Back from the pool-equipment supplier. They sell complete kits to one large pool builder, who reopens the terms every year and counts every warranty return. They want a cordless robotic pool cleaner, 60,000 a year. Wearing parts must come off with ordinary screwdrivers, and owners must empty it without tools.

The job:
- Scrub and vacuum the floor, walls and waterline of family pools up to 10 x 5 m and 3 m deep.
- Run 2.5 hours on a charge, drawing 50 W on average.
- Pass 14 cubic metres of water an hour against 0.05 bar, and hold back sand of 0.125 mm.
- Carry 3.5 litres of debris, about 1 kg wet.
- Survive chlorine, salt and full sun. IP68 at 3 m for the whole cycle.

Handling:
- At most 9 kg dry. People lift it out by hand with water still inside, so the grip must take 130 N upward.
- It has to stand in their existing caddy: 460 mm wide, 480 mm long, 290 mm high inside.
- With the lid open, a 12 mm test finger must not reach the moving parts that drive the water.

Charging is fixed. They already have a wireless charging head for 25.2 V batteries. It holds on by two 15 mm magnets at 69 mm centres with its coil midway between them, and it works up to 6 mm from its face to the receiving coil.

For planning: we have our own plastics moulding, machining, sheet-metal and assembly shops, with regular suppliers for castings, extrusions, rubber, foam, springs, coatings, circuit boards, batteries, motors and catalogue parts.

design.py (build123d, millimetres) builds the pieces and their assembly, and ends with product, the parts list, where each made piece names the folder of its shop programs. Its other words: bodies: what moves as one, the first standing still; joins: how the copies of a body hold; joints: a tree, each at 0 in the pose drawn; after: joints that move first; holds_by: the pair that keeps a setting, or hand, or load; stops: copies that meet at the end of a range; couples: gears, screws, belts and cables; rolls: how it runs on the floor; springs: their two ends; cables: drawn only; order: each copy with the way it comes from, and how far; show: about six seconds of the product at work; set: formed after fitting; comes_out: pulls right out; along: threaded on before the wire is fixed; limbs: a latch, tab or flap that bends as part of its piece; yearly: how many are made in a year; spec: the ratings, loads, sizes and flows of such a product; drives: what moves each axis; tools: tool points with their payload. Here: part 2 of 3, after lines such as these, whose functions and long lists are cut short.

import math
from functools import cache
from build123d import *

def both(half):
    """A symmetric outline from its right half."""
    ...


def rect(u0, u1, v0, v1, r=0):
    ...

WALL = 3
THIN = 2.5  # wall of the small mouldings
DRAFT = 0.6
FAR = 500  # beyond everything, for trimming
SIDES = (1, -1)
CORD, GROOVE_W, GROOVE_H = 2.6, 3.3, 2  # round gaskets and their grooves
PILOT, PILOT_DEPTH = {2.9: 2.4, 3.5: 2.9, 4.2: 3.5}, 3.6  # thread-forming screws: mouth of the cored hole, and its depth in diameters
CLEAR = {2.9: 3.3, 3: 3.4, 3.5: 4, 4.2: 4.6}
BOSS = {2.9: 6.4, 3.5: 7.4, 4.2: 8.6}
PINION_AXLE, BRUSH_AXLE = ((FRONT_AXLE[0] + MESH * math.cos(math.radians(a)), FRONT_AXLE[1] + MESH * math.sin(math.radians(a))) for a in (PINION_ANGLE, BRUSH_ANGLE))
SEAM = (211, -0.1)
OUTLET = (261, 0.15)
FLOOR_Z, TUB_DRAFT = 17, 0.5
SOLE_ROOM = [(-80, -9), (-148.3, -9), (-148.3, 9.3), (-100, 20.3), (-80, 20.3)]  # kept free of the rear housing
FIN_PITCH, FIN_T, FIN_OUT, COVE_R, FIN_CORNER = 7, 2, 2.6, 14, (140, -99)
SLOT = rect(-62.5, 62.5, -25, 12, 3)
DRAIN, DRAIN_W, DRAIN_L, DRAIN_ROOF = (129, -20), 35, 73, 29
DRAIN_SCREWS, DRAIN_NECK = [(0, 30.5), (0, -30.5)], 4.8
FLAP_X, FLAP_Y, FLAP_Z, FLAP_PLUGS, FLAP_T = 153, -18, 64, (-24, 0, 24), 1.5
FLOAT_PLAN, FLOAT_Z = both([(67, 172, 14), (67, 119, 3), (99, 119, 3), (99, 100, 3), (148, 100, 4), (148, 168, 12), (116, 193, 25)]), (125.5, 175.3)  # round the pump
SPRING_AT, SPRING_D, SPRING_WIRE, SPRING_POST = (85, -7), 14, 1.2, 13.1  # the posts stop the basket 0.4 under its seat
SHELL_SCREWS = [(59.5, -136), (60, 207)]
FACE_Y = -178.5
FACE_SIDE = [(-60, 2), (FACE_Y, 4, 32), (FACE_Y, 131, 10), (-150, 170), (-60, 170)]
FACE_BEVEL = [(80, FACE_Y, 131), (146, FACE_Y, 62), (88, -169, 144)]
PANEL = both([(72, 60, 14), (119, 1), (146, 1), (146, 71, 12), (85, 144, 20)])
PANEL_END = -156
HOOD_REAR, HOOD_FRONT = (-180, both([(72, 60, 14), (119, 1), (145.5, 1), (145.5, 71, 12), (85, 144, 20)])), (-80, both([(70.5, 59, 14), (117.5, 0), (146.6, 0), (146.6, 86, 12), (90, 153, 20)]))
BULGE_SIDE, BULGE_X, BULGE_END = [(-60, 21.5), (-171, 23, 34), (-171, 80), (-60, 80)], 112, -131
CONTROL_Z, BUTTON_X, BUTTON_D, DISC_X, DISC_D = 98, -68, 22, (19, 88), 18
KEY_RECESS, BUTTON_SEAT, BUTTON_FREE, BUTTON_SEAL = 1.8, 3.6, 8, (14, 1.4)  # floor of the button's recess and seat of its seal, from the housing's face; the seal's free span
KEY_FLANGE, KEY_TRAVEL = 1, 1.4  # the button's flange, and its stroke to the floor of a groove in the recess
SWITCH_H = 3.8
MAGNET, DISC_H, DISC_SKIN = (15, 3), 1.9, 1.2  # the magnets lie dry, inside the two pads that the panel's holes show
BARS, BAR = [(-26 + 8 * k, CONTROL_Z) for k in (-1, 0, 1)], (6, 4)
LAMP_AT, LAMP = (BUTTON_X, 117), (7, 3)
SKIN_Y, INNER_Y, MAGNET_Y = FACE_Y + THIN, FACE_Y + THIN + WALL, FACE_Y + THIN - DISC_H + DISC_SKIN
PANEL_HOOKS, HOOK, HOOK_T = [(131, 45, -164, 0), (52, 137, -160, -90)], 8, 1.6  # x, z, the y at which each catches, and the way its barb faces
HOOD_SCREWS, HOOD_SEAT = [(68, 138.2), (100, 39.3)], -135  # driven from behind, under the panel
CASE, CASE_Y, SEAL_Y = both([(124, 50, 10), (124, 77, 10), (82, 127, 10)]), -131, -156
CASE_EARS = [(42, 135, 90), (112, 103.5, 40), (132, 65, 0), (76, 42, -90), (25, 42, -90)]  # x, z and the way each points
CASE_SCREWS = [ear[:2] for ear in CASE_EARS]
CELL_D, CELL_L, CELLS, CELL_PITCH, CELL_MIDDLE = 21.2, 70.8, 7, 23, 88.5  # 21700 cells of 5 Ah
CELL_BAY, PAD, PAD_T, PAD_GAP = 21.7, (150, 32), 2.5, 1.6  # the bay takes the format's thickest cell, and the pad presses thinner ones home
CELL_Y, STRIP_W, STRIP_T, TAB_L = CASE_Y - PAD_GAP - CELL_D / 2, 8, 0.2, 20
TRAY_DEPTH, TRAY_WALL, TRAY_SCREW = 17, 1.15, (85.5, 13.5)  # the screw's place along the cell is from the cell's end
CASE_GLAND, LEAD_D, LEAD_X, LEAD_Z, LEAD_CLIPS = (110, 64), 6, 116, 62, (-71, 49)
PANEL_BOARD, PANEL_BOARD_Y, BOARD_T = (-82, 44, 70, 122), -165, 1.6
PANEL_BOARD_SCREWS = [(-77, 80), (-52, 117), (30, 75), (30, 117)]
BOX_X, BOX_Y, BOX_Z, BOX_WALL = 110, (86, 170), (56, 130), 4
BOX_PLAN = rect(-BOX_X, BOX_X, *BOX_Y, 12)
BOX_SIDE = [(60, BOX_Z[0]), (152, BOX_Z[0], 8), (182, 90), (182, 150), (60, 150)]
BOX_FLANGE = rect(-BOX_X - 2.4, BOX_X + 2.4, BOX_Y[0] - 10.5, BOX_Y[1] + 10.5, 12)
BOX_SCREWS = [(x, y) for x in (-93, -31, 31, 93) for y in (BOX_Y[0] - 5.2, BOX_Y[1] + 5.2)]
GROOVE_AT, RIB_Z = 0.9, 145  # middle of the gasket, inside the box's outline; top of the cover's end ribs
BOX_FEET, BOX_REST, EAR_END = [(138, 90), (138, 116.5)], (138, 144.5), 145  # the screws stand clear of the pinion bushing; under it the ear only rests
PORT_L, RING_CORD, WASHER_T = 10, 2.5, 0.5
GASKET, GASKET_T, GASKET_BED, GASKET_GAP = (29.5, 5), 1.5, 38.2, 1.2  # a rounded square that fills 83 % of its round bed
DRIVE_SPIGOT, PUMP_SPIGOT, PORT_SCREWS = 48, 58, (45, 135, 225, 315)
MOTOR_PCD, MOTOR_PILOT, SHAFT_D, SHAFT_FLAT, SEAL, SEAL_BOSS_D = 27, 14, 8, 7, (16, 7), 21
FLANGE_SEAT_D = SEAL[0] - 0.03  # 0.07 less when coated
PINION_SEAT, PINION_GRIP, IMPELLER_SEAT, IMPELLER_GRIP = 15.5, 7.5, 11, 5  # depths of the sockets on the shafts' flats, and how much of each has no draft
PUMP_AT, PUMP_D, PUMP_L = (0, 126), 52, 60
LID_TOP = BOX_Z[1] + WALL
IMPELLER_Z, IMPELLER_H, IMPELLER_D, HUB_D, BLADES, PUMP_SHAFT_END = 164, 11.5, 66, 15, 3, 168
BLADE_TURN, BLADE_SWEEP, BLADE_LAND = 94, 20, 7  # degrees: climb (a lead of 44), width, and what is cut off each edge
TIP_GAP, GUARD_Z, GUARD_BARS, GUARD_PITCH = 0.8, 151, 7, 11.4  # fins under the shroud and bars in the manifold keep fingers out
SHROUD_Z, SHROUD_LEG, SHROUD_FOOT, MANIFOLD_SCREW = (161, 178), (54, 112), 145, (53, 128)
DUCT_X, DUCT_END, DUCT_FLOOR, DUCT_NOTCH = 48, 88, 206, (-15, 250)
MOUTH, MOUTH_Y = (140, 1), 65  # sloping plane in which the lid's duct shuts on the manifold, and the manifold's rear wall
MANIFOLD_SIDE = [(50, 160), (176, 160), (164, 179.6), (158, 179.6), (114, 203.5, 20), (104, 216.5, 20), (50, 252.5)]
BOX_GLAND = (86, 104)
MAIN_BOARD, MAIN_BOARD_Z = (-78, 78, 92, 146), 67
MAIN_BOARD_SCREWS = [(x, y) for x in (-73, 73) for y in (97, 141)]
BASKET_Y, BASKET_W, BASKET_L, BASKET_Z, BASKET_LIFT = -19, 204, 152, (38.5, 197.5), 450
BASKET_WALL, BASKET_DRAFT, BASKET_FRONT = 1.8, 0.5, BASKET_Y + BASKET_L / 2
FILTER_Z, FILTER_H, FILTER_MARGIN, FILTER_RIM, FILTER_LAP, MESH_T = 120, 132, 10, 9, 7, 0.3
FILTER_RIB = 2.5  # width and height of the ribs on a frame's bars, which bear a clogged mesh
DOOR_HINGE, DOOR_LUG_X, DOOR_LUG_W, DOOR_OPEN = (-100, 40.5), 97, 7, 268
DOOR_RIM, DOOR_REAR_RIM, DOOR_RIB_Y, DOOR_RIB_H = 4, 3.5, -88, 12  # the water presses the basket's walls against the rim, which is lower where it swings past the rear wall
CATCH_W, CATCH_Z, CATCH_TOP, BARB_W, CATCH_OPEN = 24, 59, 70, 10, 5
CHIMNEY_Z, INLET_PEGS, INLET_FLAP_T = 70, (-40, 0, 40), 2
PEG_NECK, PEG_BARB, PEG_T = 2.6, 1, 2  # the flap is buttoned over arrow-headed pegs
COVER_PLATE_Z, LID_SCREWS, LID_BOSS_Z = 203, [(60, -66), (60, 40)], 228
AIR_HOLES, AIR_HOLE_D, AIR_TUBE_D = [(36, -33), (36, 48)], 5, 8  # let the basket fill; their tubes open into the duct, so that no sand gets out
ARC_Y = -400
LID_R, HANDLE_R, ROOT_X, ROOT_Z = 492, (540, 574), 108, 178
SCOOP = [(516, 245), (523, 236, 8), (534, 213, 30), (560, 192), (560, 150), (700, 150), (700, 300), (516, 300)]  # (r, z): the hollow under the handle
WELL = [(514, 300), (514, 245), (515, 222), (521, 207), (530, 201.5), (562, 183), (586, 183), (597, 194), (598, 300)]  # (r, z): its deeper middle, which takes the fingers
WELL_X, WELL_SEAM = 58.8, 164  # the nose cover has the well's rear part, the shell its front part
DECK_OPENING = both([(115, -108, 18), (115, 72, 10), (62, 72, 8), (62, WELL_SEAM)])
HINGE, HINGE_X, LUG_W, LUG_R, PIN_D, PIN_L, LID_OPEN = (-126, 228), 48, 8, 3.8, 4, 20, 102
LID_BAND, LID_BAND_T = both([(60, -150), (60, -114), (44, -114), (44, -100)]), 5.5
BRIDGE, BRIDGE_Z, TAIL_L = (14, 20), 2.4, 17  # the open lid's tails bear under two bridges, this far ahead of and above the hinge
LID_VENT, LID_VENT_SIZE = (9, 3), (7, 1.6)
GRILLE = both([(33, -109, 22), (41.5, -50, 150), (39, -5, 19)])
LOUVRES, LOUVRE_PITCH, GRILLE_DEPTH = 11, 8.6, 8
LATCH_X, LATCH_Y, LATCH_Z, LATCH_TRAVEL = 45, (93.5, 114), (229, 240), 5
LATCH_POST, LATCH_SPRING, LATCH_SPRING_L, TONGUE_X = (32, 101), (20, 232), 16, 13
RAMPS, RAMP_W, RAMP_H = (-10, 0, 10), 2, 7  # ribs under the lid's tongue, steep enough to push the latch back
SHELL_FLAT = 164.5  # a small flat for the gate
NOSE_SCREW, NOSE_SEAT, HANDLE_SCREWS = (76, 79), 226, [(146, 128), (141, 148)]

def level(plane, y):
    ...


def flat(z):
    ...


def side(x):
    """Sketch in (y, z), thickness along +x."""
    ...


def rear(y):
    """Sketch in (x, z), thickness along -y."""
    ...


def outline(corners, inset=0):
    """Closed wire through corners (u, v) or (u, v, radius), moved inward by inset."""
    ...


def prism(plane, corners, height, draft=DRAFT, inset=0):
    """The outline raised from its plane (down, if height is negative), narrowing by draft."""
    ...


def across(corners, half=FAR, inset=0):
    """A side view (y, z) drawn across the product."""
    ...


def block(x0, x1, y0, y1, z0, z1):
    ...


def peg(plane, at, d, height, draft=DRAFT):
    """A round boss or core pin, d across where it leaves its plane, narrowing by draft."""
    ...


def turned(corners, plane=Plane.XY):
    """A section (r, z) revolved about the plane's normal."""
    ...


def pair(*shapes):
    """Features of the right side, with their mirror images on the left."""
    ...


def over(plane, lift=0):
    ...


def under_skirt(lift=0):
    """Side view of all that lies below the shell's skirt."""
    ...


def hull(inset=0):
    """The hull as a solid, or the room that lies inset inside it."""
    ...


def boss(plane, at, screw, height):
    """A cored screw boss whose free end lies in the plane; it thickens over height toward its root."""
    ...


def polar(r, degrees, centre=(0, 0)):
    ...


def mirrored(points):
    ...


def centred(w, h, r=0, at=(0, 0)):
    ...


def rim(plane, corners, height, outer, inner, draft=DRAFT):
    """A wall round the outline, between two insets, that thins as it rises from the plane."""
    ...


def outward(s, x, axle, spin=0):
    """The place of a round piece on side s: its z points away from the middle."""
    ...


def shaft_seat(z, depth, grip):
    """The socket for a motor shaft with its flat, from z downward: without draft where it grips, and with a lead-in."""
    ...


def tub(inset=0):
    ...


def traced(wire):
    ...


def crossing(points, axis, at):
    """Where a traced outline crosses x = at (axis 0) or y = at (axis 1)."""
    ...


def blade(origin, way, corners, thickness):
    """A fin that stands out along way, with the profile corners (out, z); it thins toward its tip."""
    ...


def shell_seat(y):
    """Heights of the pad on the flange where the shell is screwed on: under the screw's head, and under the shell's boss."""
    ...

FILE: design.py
def make_drain_grille():
    height, neck = DRAIN_ROOF - FLOOR_Z, FLAP_T - 0.2
    with BuildPart() as grille:
        with BuildSketch():
            RectangleRounded(DRAIN_W - 0.4, DRAIN_L - 0.4, 1.8)
            with GridLocations(10.4, 5.6, 3, 10):
                SlotOverall(8, 3.2, mode=Mode.SUBTRACT)
        extrude(amount=2)
        add(rim(flat(2), centred(DRAIN_W, DRAIN_L, 2), 4, 0.2, 1.8))
        add([peg(flat(height - neck), at, BOSS[2.9], 2 + neck - height, -DRAFT) for at in DRAIN_SCREWS])
        add([peg(flat(height), at, DRAIN_NECK, -neck, 0) for at in DRAIN_SCREWS])  # necks that reach through the flap to the roof
        add([peg(flat(height), at, PILOT[2.9], 2 - height) for at in DRAIN_SCREWS], mode=Mode.SUBTRACT)
    return grille.part


def make_drain_flap():
    with BuildPart() as flap:
        with BuildSketch():
            RectangleRounded(DRAIN_W - 3, DRAIN_L - 0.6, 3)
            with Locations(*DRAIN_SCREWS):
                Circle(DRAIN_NECK / 2, mode=Mode.SUBTRACT)
        extrude(amount=FLAP_T)
    return flap.part


def float_saddle():
    """The hollow that fits over the motor box; its roof lies on the cover's end ribs."""
    return prism(flat(FLOAT_Z[0]), BOX_FLANGE, RIB_Z - FLOAT_Z[0], 1, -0.5)


def make_float():
    """A saddle over the motor unit, held down by the shell. With the air in the brush it bears the motors' weight, so that in water the robot is 0.4 kg heavy, a little behind the middle of its tracks."""
    low, top = FLOAT_Z
    with BuildPart() as foam:
        add(prism(flat(low), FLOAT_PLAN, top - low, 1))
        add([float_saddle(), *pair(*[peg(flat(top), at, 9, -4, 5) for at in HANDLE_SCREWS])], mode=Mode.SUBTRACT)
    return foam.part


# ======== Rear housing, panel and battery

@cache
def rear_face(inset=0):
    """All that lies ahead of the panel's face, which is bevelled above and wraps round the feet."""
    a, b, c = (Vector(p) for p in FACE_BEVEL)
    bevel = Plane(a, x_dir=b - a, z_dir=(b - a).cross(c - a)).offset(-inset)
    return across(FACE_SIDE, 160, inset).cut(*pair(prism(bevel, centred(400, 400), 60, 0)))


@cache
def hood(inset=0):
    """The rear housing as a solid, or the room inside it."""
    arch = Solid.make_loft([rear(y) * outline(corners, inset) for y, corners in (HOOD_REAR, HOOD_FRONT)], ruled=True)
    bulge = across(BULGE_SIDE, inset=inset) & prism(rear(-70), rect(-BULGE_X, BULGE_X, 0, 90), 110, DRAFT, inset)
    return arch.fuse(bulge) & rear_face(THIN + inset)


def windows(y, depth, play=0.1):
    return [prism(rear(y), centred(size[0] + play, size[1] + play, 1, at), depth, 0) for at, size in (*((at, BAR) for at in BARS), (LAMP_AT, LAMP))]


def hood_post(at, grow=0):
    """The well in which a housing screw is driven; grow gives the post round it, whose end takes the chassis' boss."""
    floor = HOOD_SEAT - THIN + grow * 2.4
    return peg(rear(floor), at, 7.2 + 2 * grow, floor - FACE_Y, -0.5)


def hook_places():
    """At each of the panel's hooks: the origin where it catches, x the way its barb faces, z toward the panel."""
    return [on_rear((s * x, z), y) * Rot(0, 0, 90 + s * (way - 90)) for x, z, y, way in PANEL_HOOKS for s in SIDES]


def hook_slot_plan():
    return rect(-HOOK_T - 1.1, 0.1, -HOOK / 2 - 0.3, HOOK / 2 + 0.3)


def button_recess():
    """Guides the button; the groove round its floor takes the flange at the end of the stroke."""
    r, deep = BUTTON_D / 2, KEY_FLANGE + KEY_TRAVEL
    return turned([(0, 0), (r + 1.2, 0), (r + 1.2, -deep), (r - 2, -deep), (r - 2.4, -KEY_RECESS), (0, -KEY_RECESS)], Plane((BUTTON_X, SKIN_Y, CONTROL_Z), z_dir=(0, -1, 0)))


def make_rear_housing():
    ribs = [(-BULGE_SIDE[1][0] + 2.5, 66), (-BULGE_SIDE[1][0] + 2.5, 20.3, 36), (-BULGE_END, 19.6), (-BULGE_END, 23.5), (-BULGE_SIDE[1][0] - 1, 24.2, 33), (-BULGE_SIDE[1][0] - 1, 66)]
    arch = Solid.make_loft([rear(y) * outline(corners, 1) for y, corners in (HOOD_REAR, HOOD_FRONT)], ruled=True)
    button = (BUTTON_X, CONTROL_Z)
    with BuildPart() as housing:
        add(hood())
        add(hood(WALL), mode=Mode.SUBTRACT)
        add(Compound([blade((x, BULGE_END, 0), (0, -1, 0), [(u + BULGE_END, *rest) for u, *rest in ribs], 3) for (x,) in mirrored([(FIN_PITCH * (k + 0.5),) for k in range(14)])]).cut(arch))
        inside = [rim(rear(INNER_Y - 1), CASE, INNER_Y - 1 - SEAL_Y + GROOVE_H, -3.1, 0, 0.5)]  # the battery's sealed room
        inside += [boss(rear(SEAL_Y), at, 2.9, 20) for at in mirrored(CASE_SCREWS)]
        inside += [hood_post(at, 1.7) for at in mirrored(HOOD_SCREWS)] + pair(*[prism(rear(HOOD_SEAT), centred(1.6, 8, at=(x + u, z + v)), 35, -0.5) for (x, z), (u, v) in zip(HOOD_SCREWS, ((0, 8), (-2.5, -7.5)))])
        inside += [boss(rear(PANEL_BOARD_Y), at, 2.9, 10) for at in PANEL_BOARD_SCREWS]
        inside += [place * prism(Plane.XY, hook_slot_plan(), 16, -DRAFT, -1.6) for place in hook_places()]
        inside += [peg(rear(SKIN_Y + BUTTON_SEAT), button, BUTTON_D + 6, 2, 0)]
        add([feature & hood(WALL / 2) for feature in inside])
        add([hood_post(at) for at in mirrored(HOOD_SCREWS)] + [peg(rear(y), at, d, -THIN, 0) for at in mirrored(HOOD_SCREWS) for y, d in ((HOOD_SEAT - THIN, CLEAR[3.5]), (HOOD_SEAT, BOSS[3.5] + 0.3))], mode=Mode.SUBTRACT)
        add([tub(-0.2), across(SOLE_ROOM), prism(rear(BULGE_END), rect(-100, 100, 0, 30), -60, -DRAFT), block(-FAR, FAR, -88, 0, 0, 200)], mode=Mode.SUBTRACT)
        add([place * prism(Plane.XY, hook_slot_plan(), 18, -DRAFT) for place in hook_places()], mode=Mode.SUBTRACT)
        add([peg(rear(SKIN_Y), (x, CONTROL_Z), DISC_D - 0.3, DISC_H) for x in DISC_X])
        add([peg(rear(MAGNET_Y), (x, CONTROL_Z), MAGNET[0] + 0.1, -6, -DRAFT) for x in DISC_X], mode=Mode.SUBTRACT)
        add(turned([(BUTTON_SEAL[0] / 2 + 0.9, 0), (BUTTON_SEAL[0] / 2 + 3.6, 0), (BUTTON_SEAL[0] / 2 + 3.5, -1.1), (BUTTON_SEAL[0] / 2 + 1, -1.1)], Plane((BUTTON_X, SKIN_Y + BUTTON_SEAT, CONTROL_Z), z_dir=(0, -1, 0))))  # seat of the button's ring
        add([button_recess(), peg(rear(SKIN_Y), button, BUTTON_FREE, -BUTTON_SEAT, 0)] + windows(INNER_Y, WALL), mode=Mode.SUBTRACT)
    return housing.part


def make_panel():
    hook = [(-HOOK_T - 0.2, 18), (0, 18), (0, 0.1), (0.7, -0.35), (0.7, -0.9), (-0.6, -3.2), (-HOOK_T + 0.1, -3.2)]
    with BuildPart() as panel:
        add(rear_face().cut(rear_face(THIN)))
        add(prism(rear(PANEL_END), PANEL, 25), mode=Mode.INTERSECT)
        add([(place * prism(rear(HOOK / 2), hook, HOOK, 0)) & rear_face(1) for place in hook_places()])
        add(turned([(0, -THIN), (BUTTON_D / 2 + 0.3, -THIN), (BUTTON_D / 2 + 0.3, -1.2), (BUTTON_D / 2 + 3.5, 0), (0, 0)], Plane((BUTTON_X, FACE_Y, CONTROL_Z), z_dir=(0, -1, 0))), mode=Mode.SUBTRACT)
        add([turned([(0, -THIN), (DISC_D / 2, -THIN), (DISC_D / 2, -0.6), (DISC_D / 2 + 0.8, 0), (0, 0)], Plane((x, FACE_Y, CONTROL_Z), z_dir=(0, -1, 0))) for x in DISC_X] + windows(SKIN_Y, THIN, 0.3), mode=Mode.SUBTRACT)
        add([prism(rear(FACE_Y), plan, -0.7, 45) for plan in (centred(29, 9, 4.4, BARS[1]), centred(12, 7, 3.4, LAMP_AT))], mode=Mode.SUBTRACT)
    return panel.part


def make_button():
    """A stiff key, wet on both sides, whose flange lies behind the panel; its stem plugs into the seal."""
    r, end = BUTTON_D / 2, -BUTTON_SEAT - 1.6
    with BuildPart() as button:
        with BuildSketch(Plane.XZ):
            Polygon((0, end), (0.9, end), (1.2, end + 0.5), (1.3, 0.6), (r - 1.7, 0.3), (r - 1.6, -KEY_FLANGE), (r + 0.9, -KEY_FLANGE), (r + 0.9, 0), (r, 0), (r - 0.1, 1.6), (r - 0.8, 2.2), (0, THIN), align=None)
        revolve(axis=Axis.Z)
    return button.part


def make_button_seal():
    """Only this small diaphragm has water on one side: 0.3 N for each metre of depth, against 1.4 N to close its gap of 0.4 and 2.5 N for the switch."""
    (d, thick), switch = BUTTON_SEAL, SKIN_Y + BUTTON_SEAT - PANEL_BOARD_Y + SWITCH_H + 0.4
    with BuildPart() as seal:
        with BuildSketch(Plane.XZ):
            Polygon((0, switch), (2.1, switch), (2.2, 0.15 - thick), (d / 2, 0.15 - thick), (d / 2, 0.15), (1.15, 0.15), (1.1, -1.6), (0, -1.6), align=None)
        revolve(axis=Axis.Z)
    return seal.part


def make_button_ring():
    """Welded on to its seat in the housing, it squeezes the seal from 1.4 to 1.1."""
    r = BUTTON_SEAL[0] / 2
    with BuildPart() as keeper:
        with BuildSketch(Plane.XZ):
            Polygon((BUTTON_FREE / 2, -1.1), (r + 3.6, -1.1), (r + 3.7, 0), (r + 5, 0), (r + 5.1, -2.7), (BUTTON_FREE / 2 - 0.05, -2.7), align=None)
        revolve(axis=Axis.Z)
    return keeper.part


def light_window(places, size):
    with BuildPart() as window:
        with BuildSketch():
            RectangleRounded(places[-1][0] - places[0][0] + size[0] + 6, size[1] + 3.8, 2)
        extrude(amount=-1.5)
        with Locations(*[(x - places[len(places) // 2][0], 0) for x, _ in places]):
            add(prism(Plane.XY, centred(*size, 1), WALL + THIN - 0.7))
    return window.part


def make_charge_window():
    return light_window(BARS, BAR)


def make_status_window():
    return light_window([LAMP_AT], LAMP)


def tray_screws():
    return mirrored([(TRAY_SCREW[0], CELL_MIDDLE + s * (CELL_L / 2 - TRAY_SCREW[1])) for s in SIDES])


def make_battery_case():
    """A tub round the cells; z = 0 is the inside of its floor."""
    deep, seat, lips = CASE_Y - SEAL_Y, CASE_Y - CELL_Y, ((-4.6, 0.1 - GROOVE_W), (0.1, 1.4))
    ear = [prism(Plane.XY, [(-7, -13), (4, -5.5, 4), (4, 5.5, 4), (-7, 13)], -WALL, 0)]
    ear += [prism(rear(y + 0.8), [(-7.2, -1), (2, -1), (2, -WALL), (-7.2, -WALL - 10)], 1.6, 0) & prism(Plane.XY, centred(30, 1.6, at=(0, y)), -14) for y in (-5, 5)]  # gussets
    with BuildPart() as case:
        add(prism(flat(deep), CASE, -deep - WALL, DRAFT, 1.4 - WALL))
        add(prism(flat(deep), CASE, -WALL, 0, lips[0][0]))
        add(pair(*[Location((x, z, deep), way) * feature for x, z, way in CASE_EARS for feature in ear]))
        add(prism(flat(deep), CASE, -deep, DRAFT, 1.4), mode=Mode.SUBTRACT)
        add([rim(flat(deep), CASE, 4, *edges) for edges in lips])  # groove of the gasket
        add([boss(flat(seat), at, 2.9, -seat) for at in tray_screws()])
        add([peg(flat(deep), at, CLEAR[2.9], -WALL, 0) for at in mirrored(CASE_SCREWS)] + [peg(Plane.XY, CASE_GLAND, 12.2, -WALL, 0)], mode=Mode.SUBTRACT)
    return case.part


def gasket(corners, inset):
    """A round cord on the floor of its groove, z = 0; it is squeezed from 2.6 to 2."""
    path = flat(CORD / 2) * outline(corners, inset)
    with BuildPart() as cord:
        with BuildSketch(Plane(path @ 0, z_dir=path % 0)):
            Circle(CORD / 2)
        sweep(path=path)
    return cord.part


def make_battery_gasket():
    return gasket(CASE, 0.1 - GROOVE_W / 2)


def cell_row():
    return [CELL_PITCH * (k - (CELLS - 1) / 2) for k in range(CELLS)]


def make_cell_tray():
    """One of two end frames that hold the cells as a pack; z = 0 is the cells' end. Cross lanes leave the ends open for the welder and the wires."""
    r, outer, lane = CELL_BAY / 2, CELL_BAY / 2 + TRAY_WALL, STRIP_W + 1.2
    with BuildPart() as tray:
        add([turned([(0, -TRAY_WALL), (outer - 0.9, -TRAY_WALL), (outer, 0.9 - TRAY_WALL), (outer + 0.16, TRAY_DEPTH), (0, TRAY_DEPTH)], Plane((x, 0, 0))) for x in cell_row()])
        add(pair(prism(flat(TRAY_DEPTH), rect(cell_row()[-1], TRAY_SCREW[0] + 4.2, -THIN, 0), TRAY_SCREW[1] - TRAY_DEPTH - 3.5, 0.5)))
        add([turned([(0, 0), (r, 0), (r + 0.17, TRAY_DEPTH - 0.6), (r + 0.33, TRAY_DEPTH), (0, TRAY_DEPTH)], Plane((x, 0, 0))) for x in cell_row()], mode=Mode.SUBTRACT)
        add([block(-FAR, FAR, -lane / 2, lane / 2, -TRAY_WALL, 0), *(block(x - lane / 2, x + lane / 2, -FAR, FAR, -TRAY_WALL, 0) for x in cell_row())], mode=Mode.SUBTRACT)
        add(pair(prism(rear(0), centred(CLEAR[2.9], 10, CLEAR[2.9] / 2 - 0.1, (TRAY_SCREW[0], TRAY_SCREW[1] + CLEAR[2.9] / 2 - 5)), THIN, 0)), mode=Mode.SUBTRACT)
    return tray.part


def make_cell_pad():
    with BuildPart() as pad:
        with BuildSketch():
            RectangleRounded(*PAD, 3)
        extrude(amount=PAD_T)
    return pad.part


def strip(length):
    with BuildPart() as link:
        with BuildSketch():
            Rectangle(length, STRIP_W)
        extrude(amount=STRIP_T)
    return link.part


def make_cell_link():
    return strip(CELL_PITCH + STRIP_W)


def make_cell_tab():
    return strip(TAB_L)


# ======== Motor unit and pump

def port_screws(spigot):
    return [polar(spigot / 2 + 9.2, a) for a in PORT_SCREWS]


def port(spigot):
    """What to add to and to cut from a wall, whose outer face is z = 0, to take a motor on its cap."""
    collar = [peg(flat(PORT_L), (0, 0), spigot + 9.4, -PORT_L - 1.5, -DRAFT), *(peg(flat(PORT_L), at, BOSS[2.9], -PORT_L - 1.5, -DRAFT) for at in port_screws(spigot))]
    bore = [peg(flat(PORT_L), (0, 0), spigot + 4.2, -PORT_L), peg(Plane.XY, (0, 0), spigot + 0.4, -BOX_WALL - 1), *(peg(flat(PORT_L), at, PILOT[2.9], 1 - PORT_L) for at in port_screws(spigot))]
    return collar, bore + [peg(flat(PORT_L), (0, 0), spigot + 5.8, -2.2, 25)]  # with a lead-in for the O-ring


def drive_port(s):
    return outward(s, BOX_X, PINION_AXLE)


def pump_port():
    return Pos(*PUMP_AT, LID_TOP)


@cache
def box_body(inset=0):
    return prism(flat(BOX_Z[1]), BOX_PLAN, -90, DRAFT, inset) & across(BOX_SIDE, inset=inset)


def make_motor_box():
    collar, bore = port(DRIVE_SPIGOT)
    ear = [(BOX_X - 12, BOX_Z[0]), (EAR_END, BOX_Z[0]), (EAR_END, BOX_Z[0] + 2.85), (BOX_X - 12, BOX_Z[0] + 3.5)]
    with BuildPart() as box:
        add(box_body())
        add([drive_port(s) * feature for s in SIDES for feature in collar])
        add(pair(prism(rear(FAR), ear, 2 * FAR, 0) & prism(flat(0), [(BOX_X - 16, 83), (EAR_END, 84, 5), (EAR_END, 150, 5), (BOX_X - 16, 151)], 100, 0)))
        add(prism(flat(BOX_Z[1]), BOX_FLANGE, -5) & prism(rear(FAR), both([(0, BOX_Z[1] - 4.5), (120, BOX_Z[1] - 3.2), (120, FAR)]), 2 * FAR, 0))  # its underside rises outward for the slides
        add([peg(flat(BOX_Z[1]), at, BOSS[2.9] + 0.2, -13) for at in BOX_SCREWS])
        add([prism(flat(BOX_Z[1]), centred(3, 6, at=(x, y + math.copysign(4, PUMP_AT[1] - y))), -13) for x, y in BOX_SCREWS])
        add([box_body(BOX_WALL), rim(flat(BOX_Z[1]), BOX_PLAN, -GROOVE_H, GROOVE_AT - GROOVE_W / 2, GROOVE_AT + GROOVE_W / 2), *(peg(flat(BOX_Z[1]), at, PILOT[2.9], -10) for at in BOX_SCREWS)], mode=Mode.SUBTRACT)
        add([boss(flat(MAIN_BOARD_Z), at, 2.9, BOX_Z[0] + BOX_WALL - MAIN_BOARD_Z) for at in MAIN_BOARD_SCREWS])
        add([drive_port(s) * feature for s in SIDES for feature in bore] + pair(*[peg(flat(BOX_Z[0]), at, CLEAR[4.2], 4, 0) for at in BOX_FEET]), mode=Mode.SUBTRACT)
    return box.part


def make_box_cover():
    collar, bore = port(PUMP_SPIGOT)
    with BuildPart() as cover:
        add(prism(flat(BOX_Z[1]), BOX_FLANGE, LID_TOP - BOX_Z[1]))
        add(rim(flat(LID_TOP), BOX_FLANGE, 4, 0.1, 1.9))
        add(rim(flat(BOX_Z[1]), BOX_PLAN, -3, BOX_WALL + 0.2, BOX_WALL + 2, 4))  # leads it into the box
        add([pump_port() * feature for feature in collar])
        add([boss(flat(SHROUD_FOOT), at, 2.9, LID_TOP - SHROUD_FOOT) for at in mirrored([SHROUD_LEG])])
        add(pair(*[prism(flat(LID_TOP), rect(42, BOX_X - 4, y - 1, y + 1), 5) for y in (128, 150)], prism(flat(LID_TOP), rect(BOX_X - 4.5, BOX_X - 2.2, BOX_Y[0] - 6, BOX_Y[1] + 6), RIB_Z - LID_TOP)))  # ribs; the tall ones keep the ends down on the gasket
        add([pump_port() * feature for feature in bore] + [peg(flat(BOX_Z[1]), at, CLEAR[2.9], WALL, 0) for at in BOX_SCREWS] + [peg(flat(BOX_Z[1]), BOX_GLAND, 12.2, WALL, 0)], mode=Mode.SUBTRACT)
    return cover.part


def make_box_gasket():
    return gasket(BOX_PLAN, GROOVE_AT)


def motor_screws():
    return [polar(MOTOR_PCD / 2, 45 + 90 * k) for k in range(4)]


def motor_cap(spigot, seat_d, boss_d):
    """Carries a motor and its shaft seal, and plugs a port; z = 0 is the port's outer face. The motor seats on the step round its gasket."""
    r, seat, top = spigot / 2, seat_d / 2, WALL + SEAL[1] + 0.4
    section = [(MOTOR_PILOT / 2 + 0.1, 0), (GASKET_BED / 2, 0), (GASKET_BED / 2 + 0.1, -GASKET_GAP), (r - 2.4, -GASKET_GAP), (r - 2.2, -PORT_L - 2.5), (r - 0.6, -PORT_L - 2.5), (r - 0.05, -PORT_L - 1.8), (r + 0.03, 3.6 - PORT_L), (r + 1.85, 3.6 - PORT_L), (r + 1.95, 0), (r + 5.5, 0), (r + 5.5, WALL)]
    section += [(boss_d / 2, WALL), (boss_d / 2 - 0.15, top), (seat + 0.55, top), (seat, top - 0.8), (seat, WALL), (MOTOR_PILOT / 2 + 0.1, WALL)]
    with BuildPart() as cap:
        with BuildSketch(Plane.XZ):
            Polygon(*section, align=None)
        revolve(axis=Axis.Z)
        with BuildSketch():
            with Locations(*port_screws(spigot)):
                Circle(5)
        extrude(amount=WALL)
        add([peg(Plane.XY, at, CLEAR[2.9], WALL, 0) for at in port_screws(spigot)] + [peg(Plane.XY, at, CLEAR[3], WALL, 0) for at in motor_screws()], mode=Mode.SUBTRACT)
    return cap.part


def make_motor_cap():
    return motor_cap(DRIVE_SPIGOT, SEAL[0] - 0.1, SEAL_BOSS_D)


def make_pump_flange():
    """Leads the motor's heat to the water. It is coated all over, and nylon washers keep the screws off it."""
    return motor_cap(PUMP_SPIGOT, FLANGE_SEAT_D, SEAL_BOSS_D - 1.2)


def make_motor_gasket():
    with BuildPart() as washer:
        with BuildSketch():
            RectangleRounded(GASKET[0], GASKET[0], GASKET[1])
            Circle(MOTOR_PILOT / 2 + 0.3, mode=Mode.SUBTRACT)
            with Locations(*motor_screws()):
                Circle(CLEAR[3] / 2, mode=Mode.SUBTRACT)
        extrude(amount=GASKET_T)
    return washer.part


def twisted(inner, outer, start, end, z, height):
    """A sector between two angles that climbs from z as the blades do."""
    edge = lambda r: [(*polar(r, a), z) for a in (start, (start + end) / 2, end)]
    wire = Wire([Edge.make_three_point_arc(*edge(inner)), Edge.make_line(edge(inner)[-1], edge(outer)[-1]), Edge.make_three_point_arc(*edge(outer)[::-1]), Edge.make_line(edge(outer)[0], edge(inner)[0])])
    return Solid.make_loft([Location((0, 0, height * k / 6), BLADE_TURN * height / IMPELLER_H * k / 6) * wire for k in range(7)])


def sector(start, end):
    return prism(flat(-1), [(0, 0), *(polar(IMPELLER_D, a) for a in (start, (start + end) / 2, end))], IMPELLER_H + 2, 0)


def make_impeller():
    """Left-handed blades: they throw the water upward when they turn anticlockwise, seen from above."""
    seat = PUMP_SHAFT_END - IMPELLER_Z
    foot, vane = seat - IMPELLER_SEAT, twisted(HUB_D / 2 - 1, IMPELLER_D / 2, 0, BLADE_SWEEP, 0, IMPELLER_H) & sector(BLADE_LAND, BLADE_TURN + BLADE_SWEEP - BLADE_LAND)
    with BuildPart() as impeller:
        with PolarLocations(0, BLADES):
            add(vane.mirror(Plane.XZ))
        add(turned([(0, foot), (HUB_D / 2 - 0.2, foot), (HUB_D / 2, IMPELLER_H / 2), (HUB_D / 2 - 0.1, IMPELLER_H + 1), (4.6, IMPELLER_H + 1), (4.4, seat + THIN), (0, seat + THIN)]))
        add([shaft_seat(seat, IMPELLER_SEAT, IMPELLER_GRIP), peg(flat(seat), (0, 0), CLEAR[3], THIN, 0)], mode=Mode.SUBTRACT)
    return impeller.part


def manifold_plan():
    return both([(DUCT_X + 0.5, MOUTH_Y, 3), (DUCT_X + 0.5, PUMP_AT[1] + IMPELLER_D / 2 + 6, 34)])

def make_pump_shroud():
    (low, top), bore = SHROUD_Z, IMPELLER_D / 2 + TIP_GAP
    legs, ears = mirrored([SHROUD_LEG]), mirrored([MANIFOLD_SCREW])
    with BuildPart() as shroud:
        add(prism(flat(top), both([(DUCT_X + 1, MOUTH_Y, 2), (SHROUD_LEG[0] + 9, SHROUD_LEG[1] - 5, 8), (MANIFOLD_SCREW[0] + 6, MANIFOLD_SCREW[1] + 6, 8), (34, PUMP_AT[1] + bore + 7, 20)]), -THIN, 0))
        add(turned([(bore + 1.2, low), (bore + 2.2, low), (bore + 2.6, top), (bore - 1, top)], Plane((*PUMP_AT, 0))))
        add([peg(flat(SHROUD_FOOT), at, 11.2, top - SHROUD_FOOT, -DRAFT) for at in legs] + [peg(flat(top - 10), at, BOSS[2.9], 10, -DRAFT) for at in ears])
        add([Location((*PUMP_AT, 0), angle) * prism(flat(top - 1), rect(bore + 1.6, bore + 7, -1, 1), GUARD_Z - top + 1, 0.5) for angle in range(195, 346, 15)])
        add(turned([(0, low), (bore + 1.3, low), (bore + 0.2, low + 2), (bore, top), (0, top)], Plane((*PUMP_AT, 0))), mode=Mode.SUBTRACT)
        add([peg(flat(SHROUD_FOOT + THIN), at, 6.8, top - SHROUD_FOOT, -DRAFT) for at in legs] + [peg(flat(SHROUD_FOOT), at, CLEAR[2.9], THIN, 0) for at in legs] + [peg(flat(top - 10), at, PILOT[2.9] + 0.1, 10) for at in ears], mode=Mode.SUBTRACT)
    return shroud.part


@cache
def elbow(inset=0):
    return prism(flat(SHROUD_Z[1] - inset), manifold_plan(), 70, DRAFT, inset) & across(MANIFOLD_SIDE, inset=inset)


def make_manifold():
    top, bars = SHROUD_Z[1], (elbow(1) & over(MOUTH, -7)).cut(over(MOUTH))
    with BuildPart() as manifold:
        add(elbow())
        add(pair(prism(flat(top), rect(30, MANIFOLD_SCREW[0] + 5, MANIFOLD_SCREW[1] - 5, MANIFOLD_SCREW[1] + 5, 4), THIN, 0)))
        add([elbow(THIN), over(MOUTH), *pair(peg(flat(top), MANIFOLD_SCREW, CLEAR[2.9], THIN, 0))], mode=Mode.SUBTRACT)
        add([prism(flat(top + 55), centred(2.2, 30, at=(GUARD_PITCH * (k - (GUARD_BARS - 1) / 2), MOUTH_Y + 15)), -40, 0.5) & bars for k in range(GUARD_BARS)])
    return manifold.part


# ======== Basket

def basket_plan():
    return centred(BASKET_W, BASKET_L, 5, (0, BASKET_Y))


def filter_places():
    """Each wall of the basket: its outer face as a plane, and its filter's width."""
    walls = [((0, BASKET_Y + s * BASKET_L / 2), (0, s, 0), BASKET_W) for s in SIDES] + [((s * BASKET_W / 2, BASKET_Y), (s, 0, 0), BASKET_L) for s in SIDES]
    return [(Plane((*at, FILTER_Z), x_dir=Vector(0, 0, 1).cross(Vector(way)), z_dir=way), width - 2 * FILTER_MARGIN) for at, way, width in walls]


def basket_wall(z):
    """Thickness of the basket's wall, which has all its draft inside."""
    return BASKET_WALL + (z - BASKET_Z[0]) * math.tan(math.radians(BASKET_DRAFT))


def filter_hooks(width):
    """Places on a frame's top and bottom bar, with x toward its edge, and the wall that each hook spans."""
    reach = FILTER_H / 2 - FILTER_LAP - 0.15
    return [(Location((u * width / 4, v * reach, 0), v * 90), basket_wall(FILTER_Z + v * reach) + 0.1) for u in SIDES for v in SIDES]


def hook_slot(grip):
    """The mould reaches a hook's barb through this; the mesh covers it."""
    return prism(flat(grip), rect(0, 1.1, -5.3, 5.3), -grip - THIN, -DRAFT)


def door_pin_holes(d, start):
    return pair(peg(side(start), DOOR_HINGE, d, 40, 0))


def make_basket():
    (low, top), (y, z), lug_end = BASKET_Z, DOOR_HINGE, DOOR_LUG_X + DOOR_LUG_W - PIN_L
    lug = across([(y + 6, low), (y + 6, z + 4.3), (y - 4, z + 4, 3.8), (y - 4, z - 4, 3.8), (y + 2, z - 4), (y + 3.8, low)], DOOR_LUG_X)
    with BuildPart() as basket:
        add(prism(flat(low), basket_plan(), top - low, 0))
        add(prism(flat(top), basket_plan(), -THIN, 0, -6))
        add(pair(lug & prism(rear(y + 6), rect(lug_end, FAR, 0, FAR), 12)))
        add(prism(rear(BASKET_FRONT), centred(BARB_W + 4, 10, at=(0, CATCH_Z - 5)), -3) & across([(BASKET_FRONT, CATCH_Z), (BASKET_FRONT + 2.3, CATCH_Z), (BASKET_FRONT + 2.3, CATCH_Z - 1), (BASKET_FRONT, CATCH_Z - 5)]))  # ledge of the catch
        add([prism(flat(low), basket_plan(), top - low, BASKET_DRAFT, BASKET_WALL), *door_pin_holes(PIN_D - 0.06, lug_end)], mode=Mode.SUBTRACT)
        add(rim(flat(top), basket_plan(), WALL, -3, -1))  # carries the seal
        add([prism(flat(top), rect(-BASKET_W / 2 + 1, BASKET_W / 2 - 1, BASKET_Y + a, BASKET_Y + b), -depth) for a, b, depth in ((-9, 9, THIN), (-9, -6.8, 10), (6.8, 9, 10))])  # handle
        add([prism(wall, centred(width - 2 * FILTER_LAP, FILTER_H - 2 * FILTER_LAP, 4), -3.4) for wall, width in filter_places()], mode=Mode.SUBTRACT)
    return basket.part


def filter_frame(width, columns):
    """Lies inside the basket's wall, z = 0, so that the water presses it home; it is bowed to let its hooks through the window."""
    pane = (width - 2 * FILTER_RIM + 3) / columns, (FILTER_H - 2 * FILTER_RIM + 3) / 2
    wide, high = (size - 2 * FILTER_LAP - 1 for size in (width, FILTER_H))
    ribs = [centred(wide, FILTER_RIB), *(centred(FILTER_RIB, high, at=(pane[0] * (k - columns / 2), 0)) for k in range(1, columns))]
    with BuildPart() as frame:
        with BuildSketch():
            RectangleRounded(width, FILTER_H, 4)
            with GridLocations(*pane, columns, 2):
                RectangleRounded(pane[0] - 3, pane[1] - 3, 2, mode=Mode.SUBTRACT)
        extrude(amount=-THIN)
        add([prism(Plane.XY, plan, FILTER_RIB) for plan in ribs])
        add([prism(Plane.XY, centred(1.7, 12, at=(u * (width / 2 - FILTER_LAP - 1), v * FILTER_H / 3)), 2) for u in SIDES for v in SIDES])  # lugs that stand in the window's sides
        for place, grip in filter_hooks(width):
            add(place * prism(rear(5), [(-1.7, 0), (0, 0), (0, grip), (0.75, grip), (0.75, grip + 0.5), (-0.5, grip + 2), (-1.5, grip + 2)], 10, 0))
            add(place * hook_slot(grip), mode=Mode.SUBTRACT)
    return frame.part


def filter_mesh(width):
    with BuildPart() as mesh:
        with BuildSketch(flat(-THIN)):
            RectangleRounded(width - 1, FILTER_H - 1, 4)
        extrude(amount=-MESH_T)
    return mesh.part


def make_long_filter_frame():
    return filter_frame(BASKET_W - 2 * FILTER_MARGIN, 4)


def make_short_filter_frame():
    return filter_frame(BASKET_L - 2 * FILTER_MARGIN, 3)


def make_long_filter_mesh():
    return filter_mesh(BASKET_W - 2 * FILTER_MARGIN)


def make_short_filter_mesh():
    return filter_mesh(BASKET_L - 2 * FILTER_MARGIN)


def inlet_pegs():
    return [(x, SLOT[0][1] - 1.5) for x in INLET_PEGS]


def inlet_peg(at):
    neck, head, seat = PEG_NECK / 2, PEG_NECK / 2 + PEG_BARB, INLET_FLAP_T
    return Pos(*at, CHIMNEY_Z) * prism(rear(PEG_T / 2), both([(neck, 0), (neck, seat), (head, seat), (head, seat + 0.8), (0.7, seat + 3)]), PEG_T, 0)


def peg_windows():
    """The mould reaches the pegs' barbs through these; the flap covers them."""
    return [prism(flat(CHIMNEY_Z + INLET_FLAP_T), centred(PEG_BARB, PEG_T, at=(x + s * (PEG_NECK + PEG_BARB) / 2, y)), -INLET_FLAP_T - THIN, 0) for x, y in inlet_pegs() for s in SIDES]


def barb_window():
    """The mould reaches the catch's barb through this; it lies outside the basket's wall."""
    return prism(flat(CATCH_Z + 0.1), rect(-BARB_W / 2, BARB_W / 2, BASKET_FRONT + 0.8, BASKET_FRONT + 2.8), -30, -DRAFT)


def make_basket_door():
    (y, z), top, front, lug_x = DOOR_HINGE, BASKET_Z[0], BASKET_FRONT, DOOR_LUG_X + 0.5
    under, notch = top - THIN, lug_x + DOOR_LUG_W - PIN_L - 1
    gaps = [(0, (-CATCH_W / 2 - 1, CATCH_W / 2 + 1, 0, FAR)), (DOOR_REAR_RIM, (-lug_x, lug_x, -FAR, y + 9)), *((0, (s * notch, s * lug_x, -FAR, y + 9)) for s in SIDES)]
    lug = across([(y - 4, under, 3.8), (y + 12, under), (y + 12, top), (y + 4.2, top), (y + 4, z + 4, 3.8), (y - 4, z + 4, 3.8)])
    with BuildPart() as door:
        add(prism(flat(top), basket_plan(), -THIN, 0, -2.5))
        add(rim(flat(top), basket_plan(), DOOR_RIM, -2.5, -0.3).cut(*(prism(flat(top + low), rect(*sizes), 5, -DRAFT) for low, sizes in gaps)))
        add(pair(block(notch, lug_x, -FAR, y + 4.8, under, top)), mode=Mode.SUBTRACT)  # room for the basket's lugs
        add(prism(flat(top), centred(BASKET_W - 6, 2, at=(0, DOOR_RIB_Y)), DOOR_RIB_H))  # keeps the rear edge up between the hinges
        add(pair(prism(flat(top), rect(SLOT[1][0] + 4, BASKET_W / 2 - 3, SPRING_AT[1] - 1, SPRING_AT[1] + 1), 8)))  # ribs over the springs
        add(pair(lug & prism(flat(under), rect(lug_x, lug_x + DOOR_LUG_W, -FAR, 0), 15)))
        add(prism(flat(under), rect(-CATCH_W / 2, CATCH_W / 2, front + 2.4, front + 4.5), CATCH_TOP - under))  # thumb catch
        add(across([(front + 3.5, CATCH_Z + 0.1), (front + 0.9, CATCH_Z + 0.1), (front + 0.9, CATCH_Z + 0.7), (front + 3.5, CATCH_Z + 5)], BARB_W / 2))
        add(prism(flat(top), SLOT, CHIMNEY_Z - top, DRAFT, -5.3))  # stands over the chassis' collar
        add([prism(flat(under), SLOT, CHIMNEY_Z - top, DRAFT, -2.8), prism(flat(under), SLOT, THIN, 25, -3.8), prism(flat(CHIMNEY_Z), SLOT, -WALL, 0, 3), barb_window(), *door_pin_holes(PIN_D + 0.3, lug_x)], mode=Mode.SUBTRACT)
        add(peg_windows(), mode=Mode.SUBTRACT)
        add([inlet_peg(at) for at in inlet_pegs()])
        add([peg(flat(under), at, SPRING_D - 3.4, -2.5).cut(peg(flat(under), at, 7, -2.5, 0)) for at in mirrored([SPRING_AT])])
    return door.part


def make_inlet_flap():
    with BuildPart() as flap:
        with BuildSketch():
            add(Face(outline([(x, y - 5 * (y < 0), r) for x, y, r in SLOT], -2)))
            with Locations(*inlet_pegs()):
                Circle(1.4, mode=Mode.SUBTRACT)
        extrude(amount=INLET_FLAP_T)
    return flap.part


def make_basket_seal():
    with BuildPart() as seal:
        add([rim(Plane.XY, basket_plan(), 4.6, -5, 0.2, 2), rim(Plane.XY, basket_plan(), 1.2, -1, 2, 0)])
        add(rim(Plane.XY, basket_plan(), COVER_PLATE_Z - BASKET_Z[1] + 0.7, 1, 2.2, 1.5))  # lip, which the cover folds over
        add(rim(Plane.XY, basket_plan(), WALL, -2.9, -1.1), mode=Mode.SUBTRACT)
    return seal.part


# ======== Shell, lid, latch and handle

def arc_zone(corners, grow=0):
    """A section (r, z) swung about the upright axis of the cross seams."""
    return Solid.revolve(Face(Plane((0, ARC_Y, 0), x_dir=(1, 1, 0), z_dir=(1, -1, 0)) * outline(corners, -grow)), 90, Axis((0, ARC_Y, 0), (0, 0, 1)))


def arc_band(inner, outer, lean=0):
    """The zone between two cross seams; it narrows upward by lean."""
    return arc_zone([(inner - lean, 150), (outer + lean, 150), (outer - lean, 270), (inner + lean, 270)])


def root_pockets(grow=0):
    """The steps in the shell's nose on which the handle stands."""
    r = HANDLE_R[0] - 4.5 - grow
    return pair(arc_zone([(r, ROOT_Z - grow), (700, ROOT_Z - grow), (700, 270), (r - 1.6, 270)]) & prism(flat(150), rect(ROOT_X - grow, FAR, 0, FAR), 120, -1))


def finger_well(grow=0):
    """Leaves 24 mm all round under the middle of the handle."""
    return arc_zone(WELL, grow) & prism(flat(ROOT_Z), rect(-WELL_X - grow, WELL_X + grow, 0, FAR), 90, -DRAFT)


@cache
def shell_body(inset=0):
    upstand = block(-FAR, FAR, -FAR, HINGE[0] - 2.2, 0, 200 if inset else HINGE[1] - 1)  # the rear wall runs on up to the lid's edge
    return hull(inset).cut(over(SEAM, -inset).cut(upstand), *root_pockets(inset), finger_well(inset))


def hinge_spindle(grow=0):
    """The barrel round the hinge's axis, fullest in the middle."""
    return turned([(0, -HINGE_X - grow), (LUG_R + grow, -HINGE_X - grow), (7.2 + grow, 0, 400), (LUG_R + grow, HINGE_X + grow), (0, HINGE_X + grow)], Plane((0, *HINGE), z_dir=(1, 0, 0)))


def hinge_hump():
    y, z = HINGE
    foot = prism(flat(z), both([(0, y - 7.6), (32, y - 7, 20), (HINGE_X, y - 4), (HINGE_X, y + 4), (0, y + 6.4)]), -7, -2)
    return hinge_spindle().fuse(foot.cut(prism(flat(z - 1), rect(-22, 22, -FAR, y), 2, 0)))


def tail_slot():
    """The way through the deck in which a tail of the lid swings up under its bridge."""
    y, z = HINGE
    return prism(flat(z + BRIDGE_Z), rect(HINGE_X, HINGE_X + LUG_W + 1, y - LUG_R - 0.3, y + BRIDGE[1] + 1), -TAIL_L - 6, -DRAFT)


def lid_stop():
    """A bridge over the slot, on two ribs that run back under the deck to the rear wall."""
    (y, z), left, right = HINGE, HINGE_X - 2, HINGE_X + LUG_W + 3
    deck = level(SEAM, y + BRIDGE[1]) - 1.5
    bridge = prism(flat(deck), rect(left, right, y + BRIDGE[0] - 0.1, y + BRIDGE[1]), z + BRIDGE_Z + WALL - deck) & lid_room(0.4)
    ribs = prism(flat(deck + 3), rect(left, right, y - 10, y + BRIDGE[1]), -14) & across([(y - 10, deck - 11), (y + BRIDGE[1], deck - 4), (y + BRIDGE[1], deck), (y - 10, deck + 3)]) & hull(WALL / 2)
    return [bridge, ribs]


def hinge_hollow(grow=0):
    """Cores the hump from below: shallow under the pins, and deep in the middle, where they are driven through to free the lid."""
    y, z = HINGE
    return [prism(flat(z - 10), both([(0, y - back), (half, y - 2.4), (half, y + 2.4), (0, y + 3.4)]), high + grow, DRAFT, -grow) for half, back, high in ((HINGE_X + LUG_W - PIN_L - 0.5, 3.6, 12.4), (HINGE_X - 2, 6, 6.6))]


def hinge_holes(d):
    return pair(peg(side(HINGE_X + LUG_W + 31), HINGE, d, -PIN_L - 32, 0))


def make_shell():
    with BuildPart() as shell:
        add(shell_body().cut(shell_body(WALL), across(under_skirt()), prism(flat(170), DECK_OPENING, 60, 0), block(SHELL_FLAT, FAR, -FAR, FAR, 0, FAR)))
        add(hinge_hump())
        add(pair(*lid_stop()))
        add([boss(flat(shell_seat(y)[1]), (x, y), 3.5, 56) & shell_body(WALL / 2) for x, y in mirrored(SHELL_SCREWS)])
        add([peg(flat(NOSE_SEAT), at, 9.5, level(SEAM, at[1]) - 1.5 - NOSE_SEAT, -DRAFT) for at in mirrored([NOSE_SCREW])])
        cuts = hinge_hollow() + hinge_holes(PIN_D - 0.06) + pair(peg(side(HINGE_X), HINGE, 2 * LUG_R + 0.8, LUG_W + 1, 0), tail_slot())
        cuts += pair(peg(flat(NOSE_SEAT - 12), NOSE_SCREW, 5, -20, -DRAFT), peg(flat(NOSE_SEAT), NOSE_SCREW, PILOT[2.9], -9.5), *[peg(flat(ROOT_Z), at, CLEAR[3.5], -WALL, 0) for at in HANDLE_SCREWS])
        add(cuts, mode=Mode.SUBTRACT)
    return shell.part


def make_handle():
    band = lambda inset: arc_band(HANDLE_R[0] + inset, HANDLE_R[1] - inset, 1.2)
    with BuildPart() as handle:
        add((hull() & band(0)).cut(hull(WALL) & band(THIN), hull(11), block(-FAR, FAR, -FAR, FAR, 0, ROOT_Z)))
        add([(hull(WALL / 2) & arc_zone([(r - 0.5, 200), (r + 0.5, 200), (r + 1, 250), (r - 1, 250)]) & prism(flat(270), centred(150, FAR), -90)).cut(hull(11)) for r in (HANDLE_R[0] + 12, HANDLE_R[1] - 12)])  # spread the load on the fingers
        add([boss(flat(ROOT_Z), at, 3.5, 50) & hull(WALL / 2) for at in mirrored(HANDLE_SCREWS)])
    return handle.part


@cache
def nose_body(inset=0):
    pocket = arc_zone([(400, LATCH_Z[0] - inset), (530, LATCH_Z[0] - inset), (530, 270), (400, 270)]) & prism(flat(200), rect(-LATCH_X - 1 - inset, LATCH_X + 1 + inset, 0, FAR), 70, -DRAFT)
    return (hull(inset) & arc_band(LID_R - 9, 600)).cut(arc_zone(SCOOP, inset), pocket, *root_pockets(inset + 0.3))


def nose_ear_room():
    """What lies open above the ear: the seat of the screw between two gussets."""
    x, y = NOSE_SCREW
    return prism(flat(NOSE_SEAT + THIN), rect(x - 5, x + 5, y - 12, y + 6), 20, -DRAFT).fuse(block(x - 12, x + 12, y - 12, FAR, NOSE_SEAT + 6, FAR) & arc_band(400, LID_R + 0.6))


def nose_ear():
    """Reaches back under the lid, so that two screws from above free the cover, and with it the pump."""
    x, y = NOSE_SCREW
    return (prism(flat(NOSE_SEAT), rect(x - 7, x + 7, y - 5, y + 10), 16, -DRAFT) & hull(1)).cut(nose_ear_room(), peg(flat(NOSE_SEAT), NOSE_SCREW, CLEAR[2.9], THIN, 0))


def make_nose_cover():
    floor, x = LATCH_Z[0], LATCH_SPRING[0]
    stop = LATCH_Y[0] + THIN + LATCH_SPRING_L
    with BuildPart() as nose:
        add(nose_body().cut(nose_body(THIN)) & over(SEAM) & arc_band(LID_R + 0.6, 620))
        add((finger_well(THIN) & nose_body().fuse(block(-FAR, FAR, 0, FAR, 0, FAR).cut(over(SEAM)))).cut(block(-FAR, FAR, WELL_SEAM - 0.4, FAR, 0, FAR)))
        add(finger_well(), mode=Mode.SUBTRACT)
        add(pair(nose_ear()))
        add(pair(prism(flat(floor), [(x - 4.6, stop - 8), (x - 2.9, stop - 8), (x - 2.9, stop), (x + 2.9, stop), (x + 2.9, stop - 8), (x + 4.6, stop - 8), (x + 4.6, stop + 1.8), (x - 4.6, stop + 1.8)], 6)))  # spring seats
        add(pair(prism(flat(floor), centred(BOSS[2.9] + 0.8, BOSS[2.9] + LATCH_TRAVEL + 0.2, 1, (LATCH_POST[0], LATCH_POST[1] + LATCH_TRAVEL / 2)), -THIN, 0)), mode=Mode.SUBTRACT)
    return nose.part


def make_latch():
    (back, front), (low, top) = LATCH_Y, LATCH_Z
    plan = both([(LATCH_X, back, 2), (LATCH_X, front + 1, 6)])
    with BuildPart() as latch:
        add(prism(flat(low + 0.1), plan, top - low - 0.1))
        add(prism(flat(low), rect(THIN - LATCH_X, LATCH_X - THIN, back + THIN, front + 9), top - low - THIN), mode=Mode.SUBTRACT)
        add(prism(flat(top), rect(-30, 30, front - 7, front - 3, 1.5), 2, 15))  # finger ridge
        add([prism(flat(low), rect(-TONGUE_X - 1, TONGUE_X + 1, back - 1, back + 4), top - low - THIN), across([(back - 1, top - 2.8), (back + 3.5, top + 0.5), (back - 1, top + 0.5)], TONGUE_X + 1)], mode=Mode.SUBTRACT)  # catch with its lead-in
        add([boss(flat(low - THIN - 0.2), at, 2.9, top - low + 0.2) for at in mirrored([LATCH_POST])])
    return latch.part


def make_latch_keeper():
    with BuildPart() as keeper:
        with BuildSketch():
            RectangleRounded(2 * LATCH_POST[0] + 16, 8, 3)
            with GridLocations(2 * LATCH_POST[0], 1, 2, 1):
                Circle(CLEAR[2.9] / 2, mode=Mode.SUBTRACT)
        extrude(amount=-2)
    return keeper.part


def lid_room(play=0):
    """The room under the lid. Its wall is thicker between hinge and grille, where the tails bend it when it is open."""
    return hull(WALL + play).cut(prism(flat(260), LID_BAND, -50, DRAFT, -play).cut(hull(LID_BAND_T + play)))


def on_open_lid(ahead, above):
    """The point of the shut lid that lies ahead of and above the hinge when it is open."""
    return polar(math.hypot(ahead, above), math.degrees(math.atan2(above, ahead)) - LID_OPEN, HINGE)


def lid_tail():
    (y, z), tip = HINGE, on_open_lid(TAIL_L, BRIDGE_Z)
    return across([(y - LUG_R, z), (y - LUG_R + 0.2, tip[1]), tip, on_open_lid(BRIDGE[0] - 0.5, BRIDGE_Z), (y + 5, z - LUG_R), (y + 5, z)]) & prism(flat(z), rect(HINGE_X + 0.5, HINGE_X + 0.5 + LUG_W, -FAR, 0), -20)


def make_lid():  # its hinge lugs show at the ends of the hump
    (y, z), edge, catch = HINGE, LID_R + ARC_Y, LATCH_Z[1] - THIN - 0.1
    ramp = across([(edge - 1.5, catch - 1.3), (edge - 1, catch - RAMP_H), (edge + 1, catch - RAMP_H), (edge + 5.5, catch - 1.3)])
    with BuildPart() as lid:
        add(hull().cut(lid_room()) & over(SEAM, 0.4) & arc_band(200, LID_R))
        add([prism(flat(230), GRILLE, 40, 0), hinge_spindle(0.5), block(-HINGE_X - 0.5, HINGE_X + 0.5, -FAR, y + 9, 0, z), block(-FAR, FAR, -FAR, y - 1.5, 0, FAR)], mode=Mode.SUBTRACT)
        add(pair(prism(side(HINGE_X + 0.5), [(y - LUG_R, z - LUG_R, LUG_R - 0.1), (y + 7, z - LUG_R, 1), (y + 7, z + LUG_R), (y - LUG_R, z + LUG_R, LUG_R - 0.1)], LUG_W, 0)))
        add(pair(lid_tail()))
        add(across([(edge - 2.7, catch + 5), (edge - 2.5, catch - 2.8), (edge + 3.6, catch - 2.8), (edge + 5.5, catch - 1.3), (edge + 5.5, catch), (edge + 0.2, catch), (edge + 0.1, catch + 5)], TONGUE_X))  # tongue under the latch
        add([ramp & prism(flat(catch), centred(RAMP_W, 20, at=(x, edge)), -RAMP_H) for x in RAMPS])
        add([boss(flat(LID_BOSS_Z), at, 2.9, 25) & hull(WALL / 2) for at in mirrored(LID_SCREWS)])
        add(hinge_holes(PIN_D + 0.3) + pair(prism(flat(250), centred(*LID_VENT_SIZE, 0.6, LID_VENT), 15, -DRAFT)), mode=Mode.SUBTRACT)
    return lid.part


def grille_barbs():
    y = GRILLE[1][1]
    x, z = max(crossing(traced(outline(GRILLE)), 1, y)), level(OUTLET, y) - WALL - 1.1
    return pair(prism(rear(y + 4), [(x - 1, z), (x + 0.5, z), (x + 0.5, z - 0.5), (x - 0.5, z - 3), (x - 1, z - 3)], 8, 0))


def make_grille():
    layer = lambda low, high: over(OUTLET, low).cut(over(OUTLET, high))
    middle, top = (GRILLE[0][1] + GRILLE[2][1]) / 2, flat(level(OUTLET, 0) + 2)
    with BuildPart() as grille:
        add([prism(top, rect(-60, 60, y - 1.1, y + 1.1), -30) & prism(top, GRILLE, -30, 0, 1) for y in (middle + LOUVRE_PITCH * (k - (LOUVRES - 1) / 2) for k in range(LOUVRES))])
        add([rim(top, GRILLE, -30, *edges) for edges in ((0, 2.4), (9, 11.2))])
        add(layer(-GRILLE_DEPTH, 0.6), mode=Mode.INTERSECT)
        add(rim(top, GRILLE, -30, -2, 1.5, 0) & layer(0, 1.2))
        add(grille_barbs())
    return grille.part


@cache
def duct_body(inset=0):
    plan = both([(DUCT_X - 4, -115, 26), (DUCT_X, -60, 60), (DUCT_X, DUCT_END, 3)])
    return prism(flat(DUCT_FLOOR), plan, 70, -DRAFT, inset) & across([(120, DUCT_FLOOR - 0.5), (-50, DUCT_FLOOR - 0.5, 60), (-120, 232), (-120, 290), (120, 290)], inset=inset + 0.5)


def duct_notches():
    """Let the air under the lid out through the grille."""
    return pair(prism(flat(DUCT_NOTCH[1]), centred(20, 8, at=(DUCT_X, DUCT_NOTCH[0])), 20, -DRAFT))


def make_duct():
    with BuildPart() as duct:
        add(duct_body())
        add(pair(*[prism(flat(LID_BOSS_Z), rect(35, x + 5, y - 5, y + 5, 3), -THIN, 0) for x, y in LID_SCREWS]))
        add([duct_body(THIN), across([(y, level(MOUTH, y) + 0.7) for y in (MOUTH_Y - 1, 120)] + [(120, level(MOUTH, MOUTH_Y))]), *pair(*[peg(flat(LID_BOSS_Z), at, CLEAR[2.9], -THIN, 0) for at in LID_SCREWS])], mode=Mode.SUBTRACT)
        add(lid_room(0.4), mode=Mode.INTERSECT)
        add(duct_notches() + [peg(flat(DUCT_FLOOR), at, AIR_TUBE_D + 0.6, THIN, 0) for at in mirrored(AIR_HOLES)], mode=Mode.SUBTRACT)
    return duct.part


def make_basket_cover():
    top, posts = LID_BOSS_Z - THIN, mirrored(LID_SCREWS)
    with BuildPart() as plate:
        add(prism(flat(COVER_PLATE_Z), basket_plan(), THIN, 0, -6.5))
        add([peg(flat(top), at, 11.6, COVER_PLATE_Z - top, -DRAFT) for at in posts])
        add(pair(*[prism(flat(COVER_PLATE_Z + THIN), rect(DUCT_X + 4, BASKET_W / 2, y - 0.8, y + 0.8), 5) for y in (-45, -13, 19)]))
        add([peg(flat(top - THIN), at, 7, COVER_PLATE_Z - top, -DRAFT) for at in posts] + [peg(flat(top), at, CLEAR[2.9], -THIN, 0) for at in posts], mode=Mode.SUBTRACT)
        add([peg(flat(DUCT_FLOOR + THIN), at, AIR_TUBE_D, COVER_PLATE_Z - DUCT_FLOOR - THIN, -DRAFT) for at in mirrored(AIR_HOLES)])  # tubes through the duct's floor
        add([peg(flat(COVER_PLATE_Z), at, AIR_HOLE_D, DUCT_FLOOR + THIN - COVER_PLATE_Z, 0) for at in mirrored(AIR_HOLES)], mode=Mode.SUBTRACT)
    return plate.part


# ======== Boards

def board(sizes, screws):
    """A bare board about the middle of its outline."""
    u0, u1, v0, v1 = sizes
    with BuildPart() as laminate:
        with BuildSketch():
            Rectangle(u1 - u0, v1 - v0)
            with Locations(*[(u - (u0 + u1) / 2, v - (v0 + v1) / 2) for u, v in screws]):
                Circle(1.6, mode=Mode.SUBTRACT)
        extrude(amount=BOARD_T)
    return laminate.part


def make_main_board():
    return board(MAIN_BOARD, MAIN_BOARD_SCREWS)


def make_panel_board():
    return board(PANEL_BOARD, PANEL_BOARD_SCREWS)


# ======== Bought parts

def pan_screw(d, length, head, high, point):
    with BuildPart() as screw:
        with BuildSketch(Plane.XZ):
            Polygon((0, -length), (d * (0.1 if point else 0.39), -length), (d / 2, d * (0.8 if point else 0.12) - length), (d / 2, 0), (head / 2, 0), (head / 2, 0.58 * high), (0.33 * head, high), (0, high), align=None)
        revolve(axis=Axis.Z)
        with Locations((0, 0, high)):
            for turn in (0, 90):
                Box(0.5 * head, 0.11 * head, high, rotation=(0, 0, turn), mode=Mode.SUBTRACT)
    return screw.part
